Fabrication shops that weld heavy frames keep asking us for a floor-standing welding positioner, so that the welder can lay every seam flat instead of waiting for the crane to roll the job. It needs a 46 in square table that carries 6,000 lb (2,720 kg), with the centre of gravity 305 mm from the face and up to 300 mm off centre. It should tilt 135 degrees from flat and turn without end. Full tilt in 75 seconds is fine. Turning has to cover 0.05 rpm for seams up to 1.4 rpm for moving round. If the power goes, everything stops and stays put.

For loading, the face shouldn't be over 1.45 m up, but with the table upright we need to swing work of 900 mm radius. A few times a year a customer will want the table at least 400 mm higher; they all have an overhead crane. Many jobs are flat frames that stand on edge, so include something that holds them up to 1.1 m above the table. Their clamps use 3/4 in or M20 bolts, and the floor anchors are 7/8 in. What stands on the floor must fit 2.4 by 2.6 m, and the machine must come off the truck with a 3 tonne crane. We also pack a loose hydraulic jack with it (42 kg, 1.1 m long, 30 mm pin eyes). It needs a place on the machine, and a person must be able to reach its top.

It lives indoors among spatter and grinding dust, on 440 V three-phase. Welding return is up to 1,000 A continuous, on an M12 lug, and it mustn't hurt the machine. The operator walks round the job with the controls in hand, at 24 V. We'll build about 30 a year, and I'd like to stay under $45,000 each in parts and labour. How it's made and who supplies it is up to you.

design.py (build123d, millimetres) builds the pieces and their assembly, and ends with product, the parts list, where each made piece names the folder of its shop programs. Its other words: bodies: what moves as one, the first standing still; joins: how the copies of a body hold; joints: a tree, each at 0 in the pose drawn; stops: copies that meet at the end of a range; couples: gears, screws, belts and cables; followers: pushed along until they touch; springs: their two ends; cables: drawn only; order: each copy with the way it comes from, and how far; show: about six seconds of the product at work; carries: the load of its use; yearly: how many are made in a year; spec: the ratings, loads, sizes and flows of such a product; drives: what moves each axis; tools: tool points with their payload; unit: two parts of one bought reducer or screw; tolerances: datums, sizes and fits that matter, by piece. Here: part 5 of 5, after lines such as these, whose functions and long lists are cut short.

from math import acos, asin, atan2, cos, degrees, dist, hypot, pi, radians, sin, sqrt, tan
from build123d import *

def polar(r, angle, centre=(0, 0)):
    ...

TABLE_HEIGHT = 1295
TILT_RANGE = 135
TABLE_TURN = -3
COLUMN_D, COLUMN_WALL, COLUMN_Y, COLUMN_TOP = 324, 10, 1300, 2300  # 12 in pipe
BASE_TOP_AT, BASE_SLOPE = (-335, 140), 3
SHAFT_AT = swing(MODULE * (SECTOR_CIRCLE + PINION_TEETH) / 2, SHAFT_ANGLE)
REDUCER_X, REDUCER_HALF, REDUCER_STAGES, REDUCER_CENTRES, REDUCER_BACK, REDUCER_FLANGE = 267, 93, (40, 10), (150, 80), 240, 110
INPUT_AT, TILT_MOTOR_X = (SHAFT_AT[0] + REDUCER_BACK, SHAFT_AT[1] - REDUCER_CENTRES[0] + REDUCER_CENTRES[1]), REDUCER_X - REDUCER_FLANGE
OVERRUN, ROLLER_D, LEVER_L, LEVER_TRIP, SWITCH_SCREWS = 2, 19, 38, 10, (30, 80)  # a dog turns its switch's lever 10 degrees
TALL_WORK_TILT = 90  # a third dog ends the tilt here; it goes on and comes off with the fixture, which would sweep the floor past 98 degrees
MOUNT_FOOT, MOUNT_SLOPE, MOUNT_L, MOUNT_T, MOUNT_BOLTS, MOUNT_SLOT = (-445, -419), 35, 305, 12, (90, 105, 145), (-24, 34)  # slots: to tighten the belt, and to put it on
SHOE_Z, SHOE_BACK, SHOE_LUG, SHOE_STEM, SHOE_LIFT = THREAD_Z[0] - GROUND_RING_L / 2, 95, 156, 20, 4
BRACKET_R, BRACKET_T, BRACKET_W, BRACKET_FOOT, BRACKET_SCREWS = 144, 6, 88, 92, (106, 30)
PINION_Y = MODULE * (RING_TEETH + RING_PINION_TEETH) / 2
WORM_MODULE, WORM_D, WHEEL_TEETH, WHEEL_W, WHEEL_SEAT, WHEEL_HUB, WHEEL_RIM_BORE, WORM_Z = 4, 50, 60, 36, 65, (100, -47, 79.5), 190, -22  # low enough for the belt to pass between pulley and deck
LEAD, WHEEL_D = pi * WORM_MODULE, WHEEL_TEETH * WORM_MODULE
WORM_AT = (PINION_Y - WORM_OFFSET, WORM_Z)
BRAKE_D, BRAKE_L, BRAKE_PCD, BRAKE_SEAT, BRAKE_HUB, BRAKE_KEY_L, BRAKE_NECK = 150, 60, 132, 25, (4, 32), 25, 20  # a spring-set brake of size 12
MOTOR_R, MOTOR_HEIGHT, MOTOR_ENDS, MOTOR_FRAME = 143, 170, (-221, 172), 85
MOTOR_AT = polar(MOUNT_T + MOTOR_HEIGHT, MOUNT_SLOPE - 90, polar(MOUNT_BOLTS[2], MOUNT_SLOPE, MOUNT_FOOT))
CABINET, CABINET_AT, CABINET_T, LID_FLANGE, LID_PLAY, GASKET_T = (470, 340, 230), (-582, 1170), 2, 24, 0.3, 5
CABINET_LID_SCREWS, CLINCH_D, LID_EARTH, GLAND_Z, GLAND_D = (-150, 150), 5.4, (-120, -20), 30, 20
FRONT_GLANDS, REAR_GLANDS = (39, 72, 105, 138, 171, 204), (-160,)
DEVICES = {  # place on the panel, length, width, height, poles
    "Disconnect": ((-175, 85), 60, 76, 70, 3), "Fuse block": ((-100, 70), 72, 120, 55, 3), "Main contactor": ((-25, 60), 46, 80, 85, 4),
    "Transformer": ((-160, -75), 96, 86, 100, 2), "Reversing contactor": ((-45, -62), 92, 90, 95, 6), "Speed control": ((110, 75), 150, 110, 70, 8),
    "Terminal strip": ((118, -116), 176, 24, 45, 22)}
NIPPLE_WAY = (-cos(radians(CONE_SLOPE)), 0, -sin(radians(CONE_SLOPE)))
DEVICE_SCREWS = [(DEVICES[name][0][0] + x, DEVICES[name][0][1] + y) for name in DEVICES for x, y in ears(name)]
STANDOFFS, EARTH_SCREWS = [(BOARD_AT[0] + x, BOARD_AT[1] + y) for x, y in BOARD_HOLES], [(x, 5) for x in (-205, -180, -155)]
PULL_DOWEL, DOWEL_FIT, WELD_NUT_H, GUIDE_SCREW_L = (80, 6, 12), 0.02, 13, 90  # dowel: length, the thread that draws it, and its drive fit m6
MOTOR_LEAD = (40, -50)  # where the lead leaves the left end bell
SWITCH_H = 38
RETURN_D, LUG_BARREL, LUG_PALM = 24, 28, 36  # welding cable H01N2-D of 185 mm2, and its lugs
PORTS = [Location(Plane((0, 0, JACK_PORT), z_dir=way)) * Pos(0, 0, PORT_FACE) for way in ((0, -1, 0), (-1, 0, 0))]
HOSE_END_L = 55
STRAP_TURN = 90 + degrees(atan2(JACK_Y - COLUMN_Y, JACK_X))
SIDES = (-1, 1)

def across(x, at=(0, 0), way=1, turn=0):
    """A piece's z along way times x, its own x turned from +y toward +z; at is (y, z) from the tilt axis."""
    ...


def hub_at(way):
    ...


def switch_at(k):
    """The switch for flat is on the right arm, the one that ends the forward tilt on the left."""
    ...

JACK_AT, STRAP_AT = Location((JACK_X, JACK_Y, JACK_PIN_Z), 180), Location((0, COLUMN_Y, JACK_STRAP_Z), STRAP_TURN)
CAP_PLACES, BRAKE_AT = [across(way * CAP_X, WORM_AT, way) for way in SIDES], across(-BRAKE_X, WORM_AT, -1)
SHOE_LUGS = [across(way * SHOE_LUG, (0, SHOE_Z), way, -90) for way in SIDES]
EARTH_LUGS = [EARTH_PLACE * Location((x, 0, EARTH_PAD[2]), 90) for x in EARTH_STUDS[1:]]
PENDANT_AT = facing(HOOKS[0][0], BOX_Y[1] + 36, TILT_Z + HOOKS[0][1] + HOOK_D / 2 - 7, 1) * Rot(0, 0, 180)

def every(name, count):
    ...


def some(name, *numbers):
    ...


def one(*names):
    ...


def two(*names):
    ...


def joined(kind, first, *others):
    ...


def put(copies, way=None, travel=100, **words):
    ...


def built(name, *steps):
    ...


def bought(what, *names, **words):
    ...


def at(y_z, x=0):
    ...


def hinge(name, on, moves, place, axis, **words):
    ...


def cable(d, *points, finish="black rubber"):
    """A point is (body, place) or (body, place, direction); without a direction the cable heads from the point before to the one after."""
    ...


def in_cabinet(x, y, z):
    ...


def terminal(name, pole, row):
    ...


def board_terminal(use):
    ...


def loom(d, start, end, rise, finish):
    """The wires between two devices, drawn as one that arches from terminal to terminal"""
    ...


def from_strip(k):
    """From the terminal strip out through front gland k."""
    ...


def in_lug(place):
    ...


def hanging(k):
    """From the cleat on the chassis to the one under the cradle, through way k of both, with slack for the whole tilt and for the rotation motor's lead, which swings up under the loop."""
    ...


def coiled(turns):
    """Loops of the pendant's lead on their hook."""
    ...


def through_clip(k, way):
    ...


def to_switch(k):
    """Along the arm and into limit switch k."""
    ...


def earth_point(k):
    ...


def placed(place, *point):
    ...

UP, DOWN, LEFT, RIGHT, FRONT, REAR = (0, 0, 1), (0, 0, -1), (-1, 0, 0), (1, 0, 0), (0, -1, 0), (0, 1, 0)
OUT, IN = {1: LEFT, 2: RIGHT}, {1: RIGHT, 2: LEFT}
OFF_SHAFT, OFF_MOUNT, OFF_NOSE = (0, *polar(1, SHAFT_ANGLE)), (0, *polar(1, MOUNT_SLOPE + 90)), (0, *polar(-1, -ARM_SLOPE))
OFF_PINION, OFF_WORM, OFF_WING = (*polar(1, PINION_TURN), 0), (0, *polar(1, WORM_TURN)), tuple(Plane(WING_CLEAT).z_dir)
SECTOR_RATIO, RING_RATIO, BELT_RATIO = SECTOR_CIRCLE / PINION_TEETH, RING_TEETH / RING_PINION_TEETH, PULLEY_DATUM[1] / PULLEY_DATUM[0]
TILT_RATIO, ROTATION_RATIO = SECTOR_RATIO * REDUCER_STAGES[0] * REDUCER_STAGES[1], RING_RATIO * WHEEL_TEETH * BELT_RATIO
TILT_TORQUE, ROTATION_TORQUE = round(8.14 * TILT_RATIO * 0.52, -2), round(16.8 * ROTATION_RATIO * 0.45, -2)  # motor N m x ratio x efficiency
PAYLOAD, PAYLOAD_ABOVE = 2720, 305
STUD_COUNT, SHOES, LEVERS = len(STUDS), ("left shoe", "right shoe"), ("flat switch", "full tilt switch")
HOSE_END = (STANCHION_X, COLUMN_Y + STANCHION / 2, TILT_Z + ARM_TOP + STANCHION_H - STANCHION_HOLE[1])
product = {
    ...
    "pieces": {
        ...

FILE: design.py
        **bought("ISO7045 M4x8", "Panel screw", "Earth screw", "Lid earth screw", "Lid screw"),
        **bought("ISO4026 M6x10", "Pulley screw"),
        **bought("ISO4026 M10x10", "Collar screw"),
        **bought("ISO4026 M8x16", "Pinion screw"),
        **bought("ISO4762 M5x45", "Switch screw"),
        **bought("ISO4762 M6x20", "Case screw"),
        **bought("ISO4762 M6x70", "Brake screw"),

        **bought("ISO4762 M8x35", "Brake cap screw"),
        **bought("ISO4762 M12x45", "Lock screw"),
        **bought("ISO4762 M16x70", "Dog screw", "Gear screw"),
        **bought("ISO4762 M20x80", "Spindle screw"),  # class 12.9, drawn to 150 kN each
        **bought("ISO4017 M6x10", "Pointer bolt", "Scale bolt", "Clip bolt"),
        **bought("ISO4017 M6x16", "Tail bolt"),
        **bought("ISO4017 M8x20", "Keeper bolt", "Cleat bolt"),
        **bought("ISO4017 M8x25", "Cabinet bolt", "Bracket bolt", "Cap bolt", "End bolt"),
        **bought("ISO4017 M8x30", "Earth bolt"),
        **bought("ISO4017 M10x45", "Deck bolt"),
        **bought("ISO4017 M12x16", "Lug bolt", "Oil plug"),
        **bought("ISO4017 M12x40", "Housing bolt", "Motor bolt"),
        **bought("ISO4017 M16x30", "Sector bolt"),
        **bought("ISO4017 M16x35", "Unit bolt"),
        **bought(f"ISO4017 M16x{GUIDE_SCREW_L}", "Guide screw"),
        **bought("ISO4017 M20x120", "Torque bolt"),
    },
    "bodies": {
        "frame": one("Base sole"),
        "cradle": one("Deck", "Floor", "Flange pad", "Skirt", "Motor plate", "Tilt scale", "Cleat", "Spindle housing", "Upper cup", "Lower cup", "Upper seal", "Lower seal", "Worm case", "Case lid", "Shaft seal", "Brake cap", "Seal cap", "Rotation motor", "Belt", "Spindle nipple")
        + one("Cradle wall", "Rear wall", "Cross rib", "Lid shim", "Lid O-ring", "Skirt plug", "Shaft cup", "Pinion cup", "Brake", "Breather", "Lid nipple", "Oil plug", "Plug washer", "Drain plug") + two("Gusset", "Thrust washer", "Cap shim", "Cap O-ring", "Worm seal")
        + two("Side plate", "Bulkhead", "Trunnion boss", "Trunnion pin", "Hanger", "Sector rim", "Sector web", "Sector flange", "Sector rib", "Shoe spring", "Shoe bracket", "Shoe insulator", "Worm cup", "Lock screw", "Cleat bolt", "Case screw")
        + [copy for name in ("Sector dowel", "Bracket bush", "Bracket washer", "Bracket bolt", "Scale bolt", "Motor washer", "Motor bolt", "Stop block", "Cap bolt", "Brake cap screw") for copy in every(name, 4)]
        + every("Dog", 3) + every("Dog screw", 3) + every("Dog nut", 3) + every("Sector bolt", 12) + every("Housing bolt", 6) + every("Deck bolt", 6) + every("Brake screw", 3),
        "table": one("Table plate", "Centre tube", "Ring gear", "Spindle", "Upper cone", "Lower cone", "Seal ring", "Tab washer", "Locknut", "Ground ring", "Ring keeper") + every("Tail bolt", 4)
        + two("Fixture pad", "Fixture arm", "Front clamp", "Rear clamp", "Heel bar", "Top block", "Top cap", "Fin")
        + every("Gear dowel", 4) + every("Frame bar", 4) + every("Table rib", 4) + every("Slot channel", 4) + every("Spindle screw", 6) + every("Gear screw", 8)
        + [copy for name in ("T-nut", "Stud", "Stud washer", "Stud nut") for copy in every(name, STUD_COUNT)],
        **{shoe: [f"{name}-{k + 1}" for name in ("Ground shoe", "Cable lug", "Lug bolt")] for k, shoe in enumerate(SHOES)},
        **{lever: some("Switch lever", k + 1) for k, lever in enumerate(LEVERS)},
        "cross shaft": one("Cross shaft", "Left stub", "Right stub", "Reducer output", "Reducer key") + two("Pinion", "Pinion screw", "Flange unit ring", "Collar screw", "Shaft key"),
        "layshaft": one("Reducer layshaft"),
        "tilt rotor": one("Tilt rotor", "Reducer input"),
        "pinion shaft": one("Pinion shaft", "Worm wheel", "Wheel hub", "Grease plate", "Shaft cone", "Pinion cone", "End plate") + two("Wheel key") + every("End bolt", 3),
        "worm": one("Worm", "Worm pulley", "Brake disc", "Brake key") + two("Worm cone", "Worm washer") + ["Pulley key-2", "Pulley screw-2"],
        "rotation rotor": one("Rotation rotor", "Motor pulley", "Pulley key", "Pulley screw"),
    },
    "joins": [
        *joined("weld", "Base sole-1", *one("Column", "Rear web"), *two("Leg sole", "Leg web")),
        *joined("weld", "Column plate-1", *one("Column", "Rear web"), *two("Leg web", "Leg flange")),
        *joined("weld", "Cross web-1", *two("Leg web")),
        *joined("weld", "Column-1", "Column cap-1"),
        *joined("weld", "Cross tie-1", "Cross web-1", *two("Leg flange")),
        *joined("weld", "Step-1", *one("Rear web", "Step leg")),
        *joined("weld", "Height pin-1", "Pin flag-1"),
        *joined("weld", "Sleeve-1", *one("Box top", "Box bottom"), *two("Sleeve liner")),
        *joined("weld", "Drive shelf-1", *two("Torque lug")),
        *joined("weld", "Cross shaft-1", *one("Left stub", "Right stub")),
        *joined("weld", "Box wall-1", *one("Box top", "Box bottom", "Drive shelf")),
        *joined("weld", "Box wall-2", *one("Box top", "Box bottom"), *two("Pendant hook", "Jack foot")),
        *joined("weld", "Box top-1", *two("Stanchion")),
        *joined("weld", "Deck-1", *one("Skirt", "Cradle wall", "Rear wall", "Cross rib"), *two("Side plate", "Gusset")),
        *joined("weld", "Cross rib-1", *two("Bulkhead", "Gusset")),
        *joined("weld", "Cradle wall-1", *two("Bulkhead", "Hanger")),
        *joined("weld", "Rear wall-1", *two("Bulkhead")),
        *joined("weld", "Floor-1", *one("Cradle wall", "Cross rib", "Flange pad"), *two("Side plate", "Bulkhead", "Hanger", "Gusset")),
        *joined("weld", "Motor plate-1", *two("Hanger")),
        *joined("weld", "Table plate-1", "Centre tube-1", *every("Frame bar", 4), *every("Table rib", 4), *every("Slot channel", 4)),
        *joined("weld", "Sector web-1", *some("Stop block", 1, 2)),
        *joined("weld", "Sector web-2", *some("Stop block", 3, 4)),
        *joined("weld", "Cabinet-1", *two("Cabinet end")),
        *[[f"{a}-{k}", f"{b}-{k}", "weld"] for k in (1, 2) for a, b in (
            ("Leg web", "Leg sole"), ("Leg web", "Leg flange"), ("Inner cheek", "Bearing pad"), ("Inner cheek", "Lower band"), ("Inner cheek", "Upper band"),
            ("Outer cheek", "Lower band"), ("Outer cheek", "Upper band"), ("Trunnion hub", "Inner cheek"), ("Trunnion hub", "Outer cheek"), ("Stanchion", "Stanchion cap"),
            ("Box wall", "Guide nut"), ("Stop bar", "Bearing pad"), ("Stop bar", "Outer cheek"), ("Lifting lug", "Outer cheek"),
            ("Trunnion boss", "Side plate"), ("Trunnion boss", "Bulkhead"), ("Sector web", "Sector rim"), ("Sector web", "Sector flange"), ("Sector web", "Sector rib"),
            ("Fixture pad", "Fixture arm"), ("Fixture pad", "Front clamp"), ("Fixture pad", "Rear clamp"), ("Fixture arm", "Heel bar"), ("Fixture arm", "Top block"), ("Fixture arm", "Top cap"), ("Top cap", "Fin"))],
        *[join for k in (1, 2) for join in joined("weld", f"Inner cheek-{k}", *one("Box top", "Box bottom", "Drive shelf"), *two("Box wall"))],
        *joined("press", "Trunnion hub-1", *some("Trunnion bush", 1, 2)),
        *joined("press", "Trunnion hub-2", *some("Trunnion bush", 3, 4)),
        *joined("press", "Spindle housing-1", *one("Upper cup", "Lower cup", "Upper seal", "Lower seal")),
        *joined("press", "Spindle-1", *one("Upper cone", "Lower cone", "Ground ring")),
        *joined("press", "Worm case-1", "Shaft cup-1", *two("Worm cup")),
        *joined("press", "Case lid-1", "Pinion cup-1", "Shaft seal-1"),
        *joined("press", "Brake cap-1", "Worm seal-1"),
        *joined("press", "Seal cap-1", "Worm seal-2"),
        *joined("press", "Skirt-1", "Skirt plug-1"),
        *joined("press", "Pinion shaft-1", *one("Shaft cone", "Pinion cone")),
        *joined("press", "Worm-1", *two("Worm cone")),
        *joined("press", "Bulkhead-1", *some("Sector dowel", 1, 2)),
        *joined("press", "Bulkhead-2", *some("Sector dowel", 3, 4)),
        *joined("press", "Ring gear-1", *every("Gear dowel", 4)),
        *joined("press", "Panel-1", *every("Standoff", len(STANDOFFS))),
        *joined("press", "Cabinet-1", *every("Clinch nut", 4)),
        *joined("glue", "Cabinet lid-1", *one("Lid gasket", "Knob gasket")),
        *joined("tie", "Strap-1", *one("Column", "Jack")),  # it is stretched round both and hooked
        *joined("rests", "Pendant-1", "Pendant hook-1"),
    ],
    "joints": [
        hinge("tilt", "frame", "cradle", at((0, 0)), RIGHT, range=[0, TILT_RANGE]),  # the switches end it, at 90 degrees while the fixture's dog is on; the stops lie 2 degrees beyond the range
        hinge("rotation", "cradle", "table", at((0, 0)), UP),
        hinge("cross shaft", "frame", "cross shaft", at(SHAFT_AT), RIGHT),
        hinge("layshaft", "frame", "layshaft", at((SHAFT_AT[0], SHAFT_AT[1] - REDUCER_CENTRES[0]), REDUCER_X), REAR),
        hinge("tilt rotor", "frame", "tilt rotor", at(INPUT_AT), RIGHT),
        hinge("pinion shaft", "cradle", "pinion shaft", at((PINION_Y, 0)), UP),
        hinge("worm", "cradle", "worm", at(WORM_AT), RIGHT),
        hinge("rotation rotor", "cradle", "rotation rotor", at(MOTOR_AT), RIGHT),
        *[{"name": shoe, "type": "slide", "on": "cradle", "moves": shoe, "at": at((0, SHOE_Z), way * BRACKET_R), "axis": [way, 0, 0], "range": [0, SHOE_LIFT]} for shoe, way in zip(SHOES, SIDES)],
        hinge(LEVERS[0], "frame", LEVERS[0], list(placed(switch_at(0), 0, 0, SWITCH_H)), LEFT, range=[-LEVER_TRIP, 45 - LEVER_TRIP]),
        hinge(LEVERS[1], "frame", LEVERS[1], list(placed(switch_at(1), 0, 0, SWITCH_H)), RIGHT, range=[0, 45]),
    ],
    "followers": [{"joint": lever, "between": [f"Switch lever-{k + 1}", *dogs], "toward": -1} for k, (lever, dogs) in enumerate(zip(LEVERS, (some("Dog", 2), some("Dog", 1, 3))))],
    "stops": [{"joint": shoe, "at": lift, "between": [f"Ground shoe-{k + 1}", other]} for k, shoe in enumerate(SHOES) for lift, other in ((0, "Ground ring-1"), (SHOE_LIFT, f"Shoe bracket-{k + 1}"))],
    "couples": [
        {"follows": "cross shaft", "drive": "tilt", "ratio": -SECTOR_RATIO, "between": ["Pinion-2", "Sector rim-2"]},
        {"follows": "layshaft", "drive": "cross shaft", "ratio": REDUCER_STAGES[0], "between": ["Reducer layshaft-1", "Reducer output-1"], "unit": True},
        {"follows": "tilt rotor", "drive": "layshaft", "ratio": REDUCER_STAGES[1], "between": ["Reducer input-1", "Reducer layshaft-1"], "unit": True},
        {"follows": "pinion shaft", "drive": "rotation", "ratio": -RING_RATIO, "between": ["Pinion shaft-1", "Ring gear-1"]},
        {"follows": "worm", "drive": "pinion shaft", "ratio": -WHEEL_TEETH, "between": ["Worm-1", "Worm wheel-1"]},
        {"follows": "rotation rotor", "drive": "worm", "between": ["Motor pulley-1", "Worm pulley-1"], "belt": "Belt-1"},
    ],
    # The rotation gives its rated torque up to 0.63 rpm, and from there to 1.55 rpm constant power
    "drives": [
        {"joint": "tilt", "by": one("Tilt motor", "Tilt rotor"), "rated": TILT_TORQUE, "peak": 2 * TILT_TORQUE, "speed": round(1750 * 6 / TILT_RATIO, 1), "brake": True},
        {"joint": "rotation", "by": one("Rotation motor", "Rotation rotor"), "rated": ROTATION_TORQUE, "peak": 1.5 * ROTATION_TORQUE, "speed": round(2100 * 6 / ROTATION_RATIO, 1), "brake": True},
    ],
    "tools": [{"on": "Table plate-1", "at": [0, 0, TABLE_HEIGHT + PAYLOAD_ABOVE], "payload_kg": PAYLOAD}],
    "carries": [{"on": one("Table plate"), "newtons": round(9.81 * PAYLOAD, -2)}],
    "springs": [{"copy": f"Shoe spring-{k + 1}", "from": [SHOES[k], at((0, SHOE_Z), way * SHOE_BACK)], "to": ["cradle", at((0, SHOE_Z), way * (BRACKET_R - BRACKET_T))]} for k, way in enumerate(SIDES)],
    # Rails and loads:
    # 440 V three-phase, 15 A, from the mains lead through disconnect and fuses to the main contactor. From there:
    #   the reversing contactor with its overload feeds the tilt motor (3 A, 21 A to start) and its brake, by front gland 4;
    #   the speed control (360 V DC, 8 A, and the field) feeds the rotation motor (5 A, 7.5 A peak), by front gland 5;
    #   its brake output (205 V DC, 0.2 A) lifts the worm's brake only while it drives, by front gland 6.
    # 24 V DC, 4 A, from the transformer to the relay board, fused at 2 A. From there:
    #   the pendant (front gland 1), whose stop button carries the coil of the main contactor, so that it cuts both motors and sets both brakes, and feeds its other buttons;
    #   its tilt buttons reach the reversing coils through the two limit switches (front glands 2 and 3);
    #   its rotation buttons pull in relays K1 and K2, which signal the speed control; its potentiometer sets the speed.
    # Protective earth: from the mains lead to the panel; from there by wire to the lid and to the motors' earth cores,
    #   and by four bolts and steel spacers on bare metal to the cabinet and the chassis.
    # Welding return, 2 x 600 A: table, spindle, ground ring, two shoes, two cables of 185 mm2, earth pad.
    #   Shoe brackets and pad are insulated from the machine, so that no share of it passes through bearings, gears or the protective earth.
    "cables": [
        cable(12, ("frame", in_cabinet(REAR_GLANDS[0], DEVICES["Disconnect"][0][1] + DEVICES["Disconnect"][2] / 2, GLAND_Z), REAR), ("frame", in_cabinet(REAR_GLANDS[0], CABINET[1] / 2 + 30, GLAND_Z), REAR),
              ("frame", (-720, 1560, 900)), ("frame", (-560, 1720, 350)), ("frame", (-450, 1950, 7), (0.3, 1, 0))),
        # The pendant's lead is over 5 m long, and reaches round the table to the welder's stand.
        cable(11, *from_strip(0), ("frame", (-585, 915, 1110), UP), ("frame", (-680, 1010, 1235), (-1, 1, 0)), ("frame", (-800, 1150, 1228), REAR), ("frame", (-690, 1400, 1235), (1, 1, 0)), ("frame", (-560, 1520, 1040)),
              *coiled(3), ("frame", (-340, 1575, 700), DOWN), ("frame", (-295, 1570, 470), RIGHT), ("frame", placed(PENDANT_AT, 0, -330, 0), UP)),
        cable(8, *from_strip(1), ("frame", (-515, 905, 950)), *to_switch(1)),
        cable(8, *from_strip(2), ("frame", (-420, 895, 1045), RIGHT), ("frame", (-250, 985, 1010)), *[point for k in (4, 5) for point in through_clip(k, RIGHT)], ("frame", (490, 950, 965)), *to_switch(0)),
        cable(12, *from_strip(3), ("frame", (-438, 905, 930), DOWN), ("frame", (-280, 880, 780)), ("frame", (-60, INPUT_AT[0], 750), RIGHT), ("frame", placed(across(TILT_MOTOR_X, INPUT_AT), 0, 125, -125), DOWN)),
        cable(12, *from_strip(4), ("frame", (-405, 900, 960)), ("frame", (-335, 830, 915)), *hanging(1), ("cradle", (-370, -190, 720)),
              ("cradle", (-375, -235, 590), DOWN), ("cradle", (-310, -250, 480), RIGHT), ("cradle", placed(across(0, MOTOR_AT, turn=MOUNT_SLOPE), *MOTOR_LEAD, MOTOR_ENDS[0] + 20), RIGHT)),
        cable(7, *from_strip(5), ("frame", (-382, 890, 990)), ("frame", (-375, 810, 945)), *hanging(0), ("cradle", (-365, -92, 848), LEFT), ("cradle", (-400, -56, 852), REAR),
              ("cradle", (-372, 150, 862), REAR), ("cradle", (-320, 225, 935)), ("cradle", placed(BRAKE_AT, 0, 55, BRAKE_L), RIGHT)),
        cable(RETURN_D, ("frame", in_lug(EARTH_LUGS[0]), UP), ("frame", (-300, 960, 915)), *hanging(2),
              ("cradle", (-320, -190, 710), DOWN), ("cradle", (-240, -100, 590), (2, 3, 0)), (SHOES[0], in_lug(SHOE_LUGS[0]), UP)),
        cable(RETURN_D, ("frame", in_lug(EARTH_LUGS[1]), UP), ("frame", (-262, 960, 915)), *hanging(3),
              ("cradle", (-230, -145, 800), (1, -1, -1)), ("cradle", (80, -25, 635), (2, 0, 1)), (SHOES[1], in_lug(SHOE_LUGS[1]), UP)),
        # The jack's hose runs up behind the chassis, and its end is parked in the right stanchion.
        cable(14, ("frame", placed(JACK_AT * PORTS[1], 0, 0, HOSE_END_L), RIGHT), ("frame", (400, 1575, 540), UP), ("frame", (390, 1565, 950), UP), ("frame", (340, 1470, 1290)), ("frame", Vector(HOSE_END) + (9, 0, -9), FRONT)),
        loom(5, terminal("Disconnect", 1, -1), terminal("Fuse block", 1, 1), 140, "black plastic"),
        loom(5, terminal("Fuse block", 2, -1), terminal("Main contactor", 1, 1), 150, "black plastic"),
        loom(4, terminal("Fuse block", 0, -1), terminal("Transformer", 0, 1), 140, "black plastic"),
        loom(5, terminal("Main contactor", 0, -1), terminal("Reversing contactor", 1, 1), 140, "black plastic"),
        loom(5, terminal("Main contactor", 2, -1), terminal("Speed control", 1, -1), 125, "black plastic"),
        loom(5, terminal("Reversing contactor", 2, -1), terminal("Terminal strip", 13, 1), 130, "black plastic"),
        loom(5, terminal("Speed control", 3, -1), terminal("Terminal strip", 17, 1), 120, "black plastic"),
        loom(3, terminal("Speed control", 7, -1), terminal("Terminal strip", 21, 1), 100, "black plastic"),
        loom(3, terminal("Transformer", 1, -1), board_terminal("supply"), 190, "red plastic"),
        loom(3, terminal("Main contactor", 3, -1), board_terminal("main contactor"), 160, "red plastic"),
        loom(3, terminal("Reversing contactor", 5, 1), board_terminal("tilt contactors"), 145, "red plastic"),
        loom(3, terminal("Speed control", 6, 1), board_terminal("speed control"), 140, "grey plastic"),
        loom(3, terminal("Terminal strip", 1, 1), board_terminal("pendant"), 90, "red plastic"),
        loom(3, terminal("Terminal strip", 7, 1), board_terminal("limit switches"), 85, "red plastic"),
        cable(3, ("frame", in_cabinet(REAR_GLANDS[0], CABINET[1] / 2 - 10, GLAND_Z), FRONT), ("frame", in_cabinet(-218, 120, 70), FRONT), ("frame", in_cabinet(-215, 30, 70), FRONT), ("frame", earth_point(0), DOWN), finish="green plastic"),
        loom(3, earth_point(1), terminal("Terminal strip", 0, -1), 205, "green plastic"),
        cable(3, ("frame", earth_point(2), UP), ("frame", in_cabinet(-90, 0, 190), RIGHT), ("frame", in_cabinet(40, -15, 200), FRONT), ("frame", in_cabinet(-70, -30, 175), LEFT), ("frame", earth_point(3), UP), finish="green plastic"),
    ],
    # Each cup is pressed into its bore, and each cone goes on its shaft warm.
    # Dowel holes are drilled and reamed through both pieces once these are screwed together and set true.
    "tolerances": {"together": [["Bulkhead", "Sector web"]]},
    "order": [
        put("Base sole-1"), put(two("Leg sole"), UP), put("Column-1", UP), put("Rear web-1", UP, 300), put(two("Leg web"), UP, 300), put("Cross web-1", UP, 200),
        built("base top", put("Column plate-1"), put(two("Leg flange"), FRONT), put("Cross tie-1", (0, *polar(1, 90 + BASE_SLOPE)))), put("@base top", UP, COLUMN_TOP), put("Column cap-1", UP),
        built("step", put("Step-1"), put("Step leg-1", DOWN)), put("@step", UP, 200),
        built("chassis",
              put("Box bottom-1"), put("Sleeve-1", UP), put("Sleeve liner-1", DOWN, 130), put("Sleeve liner-2", UP, 130),
              *[step for k, way in ((1, FRONT), (2, REAR)) for step in (built(f"wall {k}", put(f"Box wall-{k}"), put(f"Guide nut-{k}", way, 20)), put(f"@wall {k}", UP, 800))], put("Box top-1", UP),
              *[step for k in (1, 2) for step in (
                  built(f"arm {k}", put(f"Inner cheek-{k}"), put(f"Bearing pad-{k}", OUT[k]), put(f"Lower band-{k}", OUT[k]), put(f"Upper band-{k}", OUT[k], 200), put(f"Outer cheek-{k}", OUT[k]), put(f"Trunnion hub-{k}", OFF_NOSE, 200),
                        put(f"Lifting lug-{k}", OUT[k])),
                  put(f"@arm {k}", OUT[k]))],
              put("Drive shelf-1", FRONT, 1300), put(two("Torque lug", "Stanchion"), UP), put(two("Stanchion cap"), UP), put(two("Pendant hook", "Jack foot"), REAR, 30),
              put("Stop bar-1", LEFT, 250), put("Stop bar-2", RIGHT, 250),  # once hubs and pads are machined
              put(some("Trunnion bush", 1, 3), LEFT, 60), put(some("Trunnion bush", 2, 4), RIGHT, 60),
              *[put(f"Hub nipple-{k + 1}", tuple(Vector(placed(hub_at(way), 0, 0, 0)) - Vector(placed(hub_at(way), *NIPPLE_WAY))), 30) for k, way in enumerate(SIDES)],
              put("Pad insulator-1", FRONT), put("Earth pad-1", FRONT), put(two("Pad bush"), FRONT, 30), put(two("Pad washer"), FRONT, 20), put(two("Earth bolt"), FRONT, 40),
              put(some("Cable lug", 3, 4), FRONT), put(some("Lug bolt", 3, 4), FRONT, 30),
              built("tilt drive",
                    built("cross shaft", put("Cross shaft-1"), put("Left stub-1", LEFT, 60), put("Right stub-1", RIGHT, 60)), put("@cross shaft"),
                    put("Reducer key-1", OFF_SHAFT, 20), put(one("Reducer case", "Reducer output", "Reducer layshaft", "Reducer input", "Tilt motor", "Tilt rotor"), RIGHT, 800), put(two("Shaft key"), OFF_SHAFT, 20),
                    *[step for k in (1, 2) for step in (put(f"Pinion-{k}", OUT[k], 200), put(some("Flange unit", k) + some("Flange unit ring", k), OUT[k]))],
                    put(two("Pinion screw", "Collar screw"), OFF_SHAFT, 50)),
              put("@tilt drive", path=[[0, 0, 25], [0, -1500, 0]]),
              *[step for first, x in ((0, 37), (4, -37)) for step in (
                  put(some("Unit bolt", first + 1, first + 2), path=[[x, 0, 0], [0, 0, -60], [0, -1200, 0]]), put(some("Unit bolt", first + 3, first + 4), path=[[x, 0, 0], [0, 0, 40], [0, 120, 0], [0, 0, 900]]))],
              put(two("Torque packing"), FRONT), put("Torque washer-1", LEFT, 20), put("Torque bolt-1", LEFT, 130), put("Torque washer-2", RIGHT, 40), put("Torque nut-1", RIGHT, 40),
              *[step for k in (1, 2) for step in (
                  put(some("Cable clip", 2 * k - 1, 2 * k), IN[k]), put(some("Clip bolt", 2 * k - 1, 2 * k), IN[k], 20),
                  put(some("Limit switch", k) + some("Switch lever", k), OUT[k]), put(some("Switch screw", 2 * k - 1, 2 * k), OUT[k]))],
              put(some("Cable clip", 5, 6), UP), put(some("Clip bolt", 5, 6), UP, 20), put("Cleat-2", DOWN, 60), put(some("Cleat bolt", 3, 4), DOWN, 30), put("Pointer-1", LEFT), put(two("Pointer bolt"), LEFT, 20)),
        put("@chassis", UP, COLUMN_TOP), built("height pin", put("Height pin-1"), put("Pin flag-1", REAR, 40)), put("@height pin", REAR, 500), put("Keeper bolt-1", REAR, 30),
        *[step for k, way in ((1, FRONT), (2, REAR)) for step in (built(f"guide {k}", put(f"Guide screw-{k}"), put(f"Guide locknut-{k}", [-v for v in way])), put(f"@guide {k}", way, 70))],
        built("cradle",
              put("Floor-1"), put("Flange pad-1", DOWN), put(two("Bulkhead"), UP), put("Cross rib-1", UP, 300), put(two("Gusset"), UP, 300), put(two("Side plate"), UP),
              put("Trunnion boss-1", LEFT, 200), put("Trunnion boss-2", RIGHT, 200), put(one("Cradle wall", "Rear wall"), UP, 300),
              put("Deck-1", UP), put("Skirt-1", UP), put("Skirt plug-1", REAR, 20), put(two("Hanger"), FRONT, 400), put("Motor plate-1", [-v for v in OFF_MOUNT]),
              built("housing", put("Spindle housing-1"), put("Upper cup-1", UP), put("Lower cup-1", DOWN)),
              put("@housing", DOWN, 700), put(every("Housing bolt", 6), DOWN, 50), put("Spindle nipple-1", path=[[0, 80, 0], [0, 0, -500]]),
              built("worm drive",
                    put("Worm case-1"), put("Shaft cup-1", UP, 200),
                    built("case lid", put("Case lid-1"), put("Pinion cup-1", DOWN, 40), put("Shaft seal-1", UP, 40), put("Lid shim-1", DOWN, 40), put("Lid O-ring-1", DOWN, 40), put("Lid nipple-1", REAR, 20)),
                    built("wheel shaft", put("Pinion shaft-1"), put("@case lid", DOWN, 200), put("Pinion cone-1", DOWN, 180), put("Grease plate-1", DOWN, 150),
                          put("Wheel key-1", OFF_PINION, 20), put("Wheel key-2", [-v for v in OFF_PINION], 20), put(one("Worm wheel", "Wheel hub"), DOWN, 150), put("Shaft cone-1", DOWN, 40),
                          put("End plate-1", DOWN, 20), put(every("End bolt", 3), DOWN, 30)),
                    put("@wheel shaft", UP, 200), put(two("Case screw"), UP, 40), put("Worm-1", RIGHT, 340, lead=LEAD, at=at(WORM_AT)),
                    *[step for k, cap in ((1, "Brake cap"), (2, "Seal cap")) for step in (
                        put(f"Worm washer-{k}", OUT[k], 150), put(f"Worm cone-{k}", OUT[k], 150), put(f"Worm cup-{k}", OUT[k], 150),
                        built(f"cap {k}", put(f"{cap}-1"), put(f"Worm seal-{k}", OUT[k], 20), put(f"Cap shim-{k}", IN[k], 20), put(f"Cap O-ring-{k}", IN[k], 20)), put(f"@cap {k}", OUT[k], 120))],
                    put(every("Brake cap screw", 4), LEFT, 50), put(every("Cap bolt", 4), RIGHT, 40),
                    put("Plug washer-1", REAR, 10), put("Oil plug-1", REAR, 30), put("Drain plug-1", DOWN, 20), put("Breather-1", REAR, 20),
                    put("Brake key-1", OFF_WORM, 20), put(one("Brake", "Brake disc"), LEFT, 50), put(every("Brake screw", 3), LEFT, 80),
                    put("Pulley key-2", OFF_WORM, 20), put("Worm pulley-1", RIGHT, 60), put("Pulley screw-2", OFF_WORM, 30)),
              put("@worm drive", DOWN, 500), put(every("Deck bolt", 6), UP, 60),
              built("spindle", put("Spindle-1"), put("Upper cone-1", DOWN, 400)),
              put("@spindle", UP, 500), put("Upper seal-1", UP, 50), put("Lower cone-1", DOWN, 170), put("Lower seal-1", DOWN, 130), put("Seal ring-1", DOWN, 130),
              put("Tab washer-1", DOWN), put("Locknut-1", DOWN), put("Ground ring-1", DOWN, 80), put("Ring keeper-1", DOWN, 20), put(every("Tail bolt", 4), DOWN, 30),
              built("table",
                    built("table weldment", put("Table plate-1"), put(every("Table rib", 4) + every("Slot channel", 4), DOWN), put("Centre tube-1", DOWN), *[put(some("Frame bar", k, k + 2), DOWN) for k in (1, 2)]),
                    put("@table weldment"), put("Ring gear-1", DOWN), put(every("Gear screw", 8), DOWN, 90), put(every("Gear dowel", 4), DOWN, 90)),
              put("@table", UP, 200), put(every("Spindle screw", 6), UP, 160),
              *[step for k in (1, 2) for step in (
                  built(f"shoe {k}", put(f"Ground shoe-{k}"), put(f"Shoe spring-{k}", OUT[k]), put(f"Shoe bracket-{k}", OUT[k]), put(f"Cable lug-{k}", OUT[k], 40), put(f"Lug bolt-{k}", OUT[k], 40),
                        put(f"Shoe insulator-{k}", UP, 20), put(some("Bracket bush", 2 * k - 1, 2 * k), DOWN, 20)),
                  put(f"@shoe {k}", OUT[k], 60))],
              put(every("Bracket washer", 4), DOWN, 20), put(every("Bracket bolt", 4), DOWN, 30),
              built("motor", put(one("Rotation motor", "Rotation rotor")), put("Pulley key-1", DOWN, 20), put("Motor pulley-1", RIGHT, 60), put("Pulley screw-1", DOWN, 30)),
              put("@motor", [-v for v in OFF_MOUNT]), put(every("Motor washer", 4), OFF_MOUNT, 20), put(every("Motor bolt", 4), OFF_MOUNT, 40), put("Belt-1", in_place="wound"),
              *[step for k in (1, 2) for step in (
                  built(f"sector {k}", put(f"Sector web-{k}"), put(f"Sector rim-{k}", DOWN), put(f"Sector flange-{k}", UP), put(f"Sector rib-{k}", IN[k]),
                        put(some("Stop block", 2 * k - 1, 2 * k), OUT[k]), put(f"Dog-{k}", OUT[k]), put(f"Dog screw-{k}", OUT[k]), put(f"Dog nut-{k}", IN[k], 30)),
                  put(f"@sector {k}", DOWN, 300), put(every("Sector bolt", 6 * k)[-6:], OUT[k], 40), put(every("Sector dowel", 2 * k)[-2:], OUT[k], 40))],
              put("Cleat-1", OFF_WING, 60), put(two("Cleat bolt"), OFF_WING, 30), put("Tilt scale-1", RIGHT), put(every("Scale bolt", 4), RIGHT, 20)),
        put("@cradle", path=[list(Vector(OFF_SHAFT) * 45), [0, -130, 0], list(Vector(OFF_SHAFT) * 1500)]), put(two("Thrust washer"), FRONT, 200), put("Trunnion pin-1", LEFT, 320), put("Trunnion pin-2", RIGHT, 320), put(two("Lock screw"), DOWN, 60),
        built("cabinet", put("Cabinet-1"), put(some("Clinch nut", 1, 2), REAR, 10), put(some("Clinch nut", 3, 4), FRONT, 10), put("Cabinet end-1", LEFT), put("Cabinet end-2", RIGHT),
              put(every("Gland", 6), FRONT, 30), put("Gland-7", REAR, 30), put(every("Gland nut", 6), REAR, 30), put("Gland nut-7", FRONT, 30)),
        built("panel", put("Panel-1"), put(every("Standoff", len(STANDOFFS)), DOWN, 20), put("Relay board-1", UP), put(every("Board screw", len(STANDOFFS)), UP, 20),
              put(one(*DEVICES), UP), put(every("Panel screw", len(DEVICE_SCREWS)), UP, 20), put(every("Earth lug", 3), UP, 20), put(every("Earth screw", 3), UP, 20)),
        put("@cabinet", UP), put(every("Spacer", 4), UP, 250), put("@panel", UP, 250), put(every("Cabinet bolt", 4), UP, 250),
        built("lid", put("Cabinet lid-1"), put(one("Lid gasket", "Knob gasket"), DOWN, 40), put("Lid earth screw-1", UP, 20), put("Earth lug-4", DOWN, 20), put("Lid earth nut-1", DOWN, 20)),
        put("@lid", UP, 60), put(some("Lid screw", 1, 2), FRONT, 20), put(some("Lid screw", 3, 4), REAR, 20), put("Pendant-1", path=[[0, 0, 26], [0, 90, 0]]),
        put("Jack-1", REAR, 150), put("Jack pin-1", RIGHT, 180), put("Jack washer-1", LEFT, 30), put("Jack nut-1", LEFT, 30), put("Port plug-1", REAR, 20), put("Hose end-1", RIGHT, 20),
        put("Strap-1", in_place="tied"), put("Strap hooks-1", (*polar(1, STRAP_TURN - 45), 0), 40),
        *[step for k in (1, 2) for step in (
            built(f"fixture {k}", put(f"Fixture pad-{k}"), put(f"Front clamp-{k}", FRONT), put(f"Rear clamp-{k}", IN[k]), put(f"Fixture arm-{k}", UP), put(f"Heel bar-{k}", FRONT), put(f"Top block-{k}", FRONT), put(f"Top cap-{k}", UP), put(f"Fin-{k}", UP)),
            put(f"@fixture {k}", UP))],
        *[put(some("T-nut", *numbers), path=[[0, 0, -15], [*polar(300, TABLE_TURN + way), 0]]) for numbers, way in (((1, 2, 3), 180), ((4, 5, 6), 0), ((7, 8, 9, 10), 90))],
        put(every("Stud", STUD_COUNT), UP), put(every("Stud washer", STUD_COUNT), UP, 50), put(every("Stud nut", STUD_COUNT), UP, 50),
        put("Dog-3", LEFT), put("Dog screw-3", LEFT), put("Dog nut-3", RIGHT, 30),
    ],
    "show": [
        {"move": {"tilt": 45, "rotation": 60}, "seconds": 1.5},
        {"move": {"tilt": TALL_WORK_TILT, "rotation": 120}, "seconds": 1.5},
        {"move": {"rotation": 360}, "seconds": 2.5, "steady": True},
        {"move": {"tilt": 0}, "seconds": 1.5},
    ],
    "spec": {"grams": 2450000, "volts": 440, "watts": 3800},
}
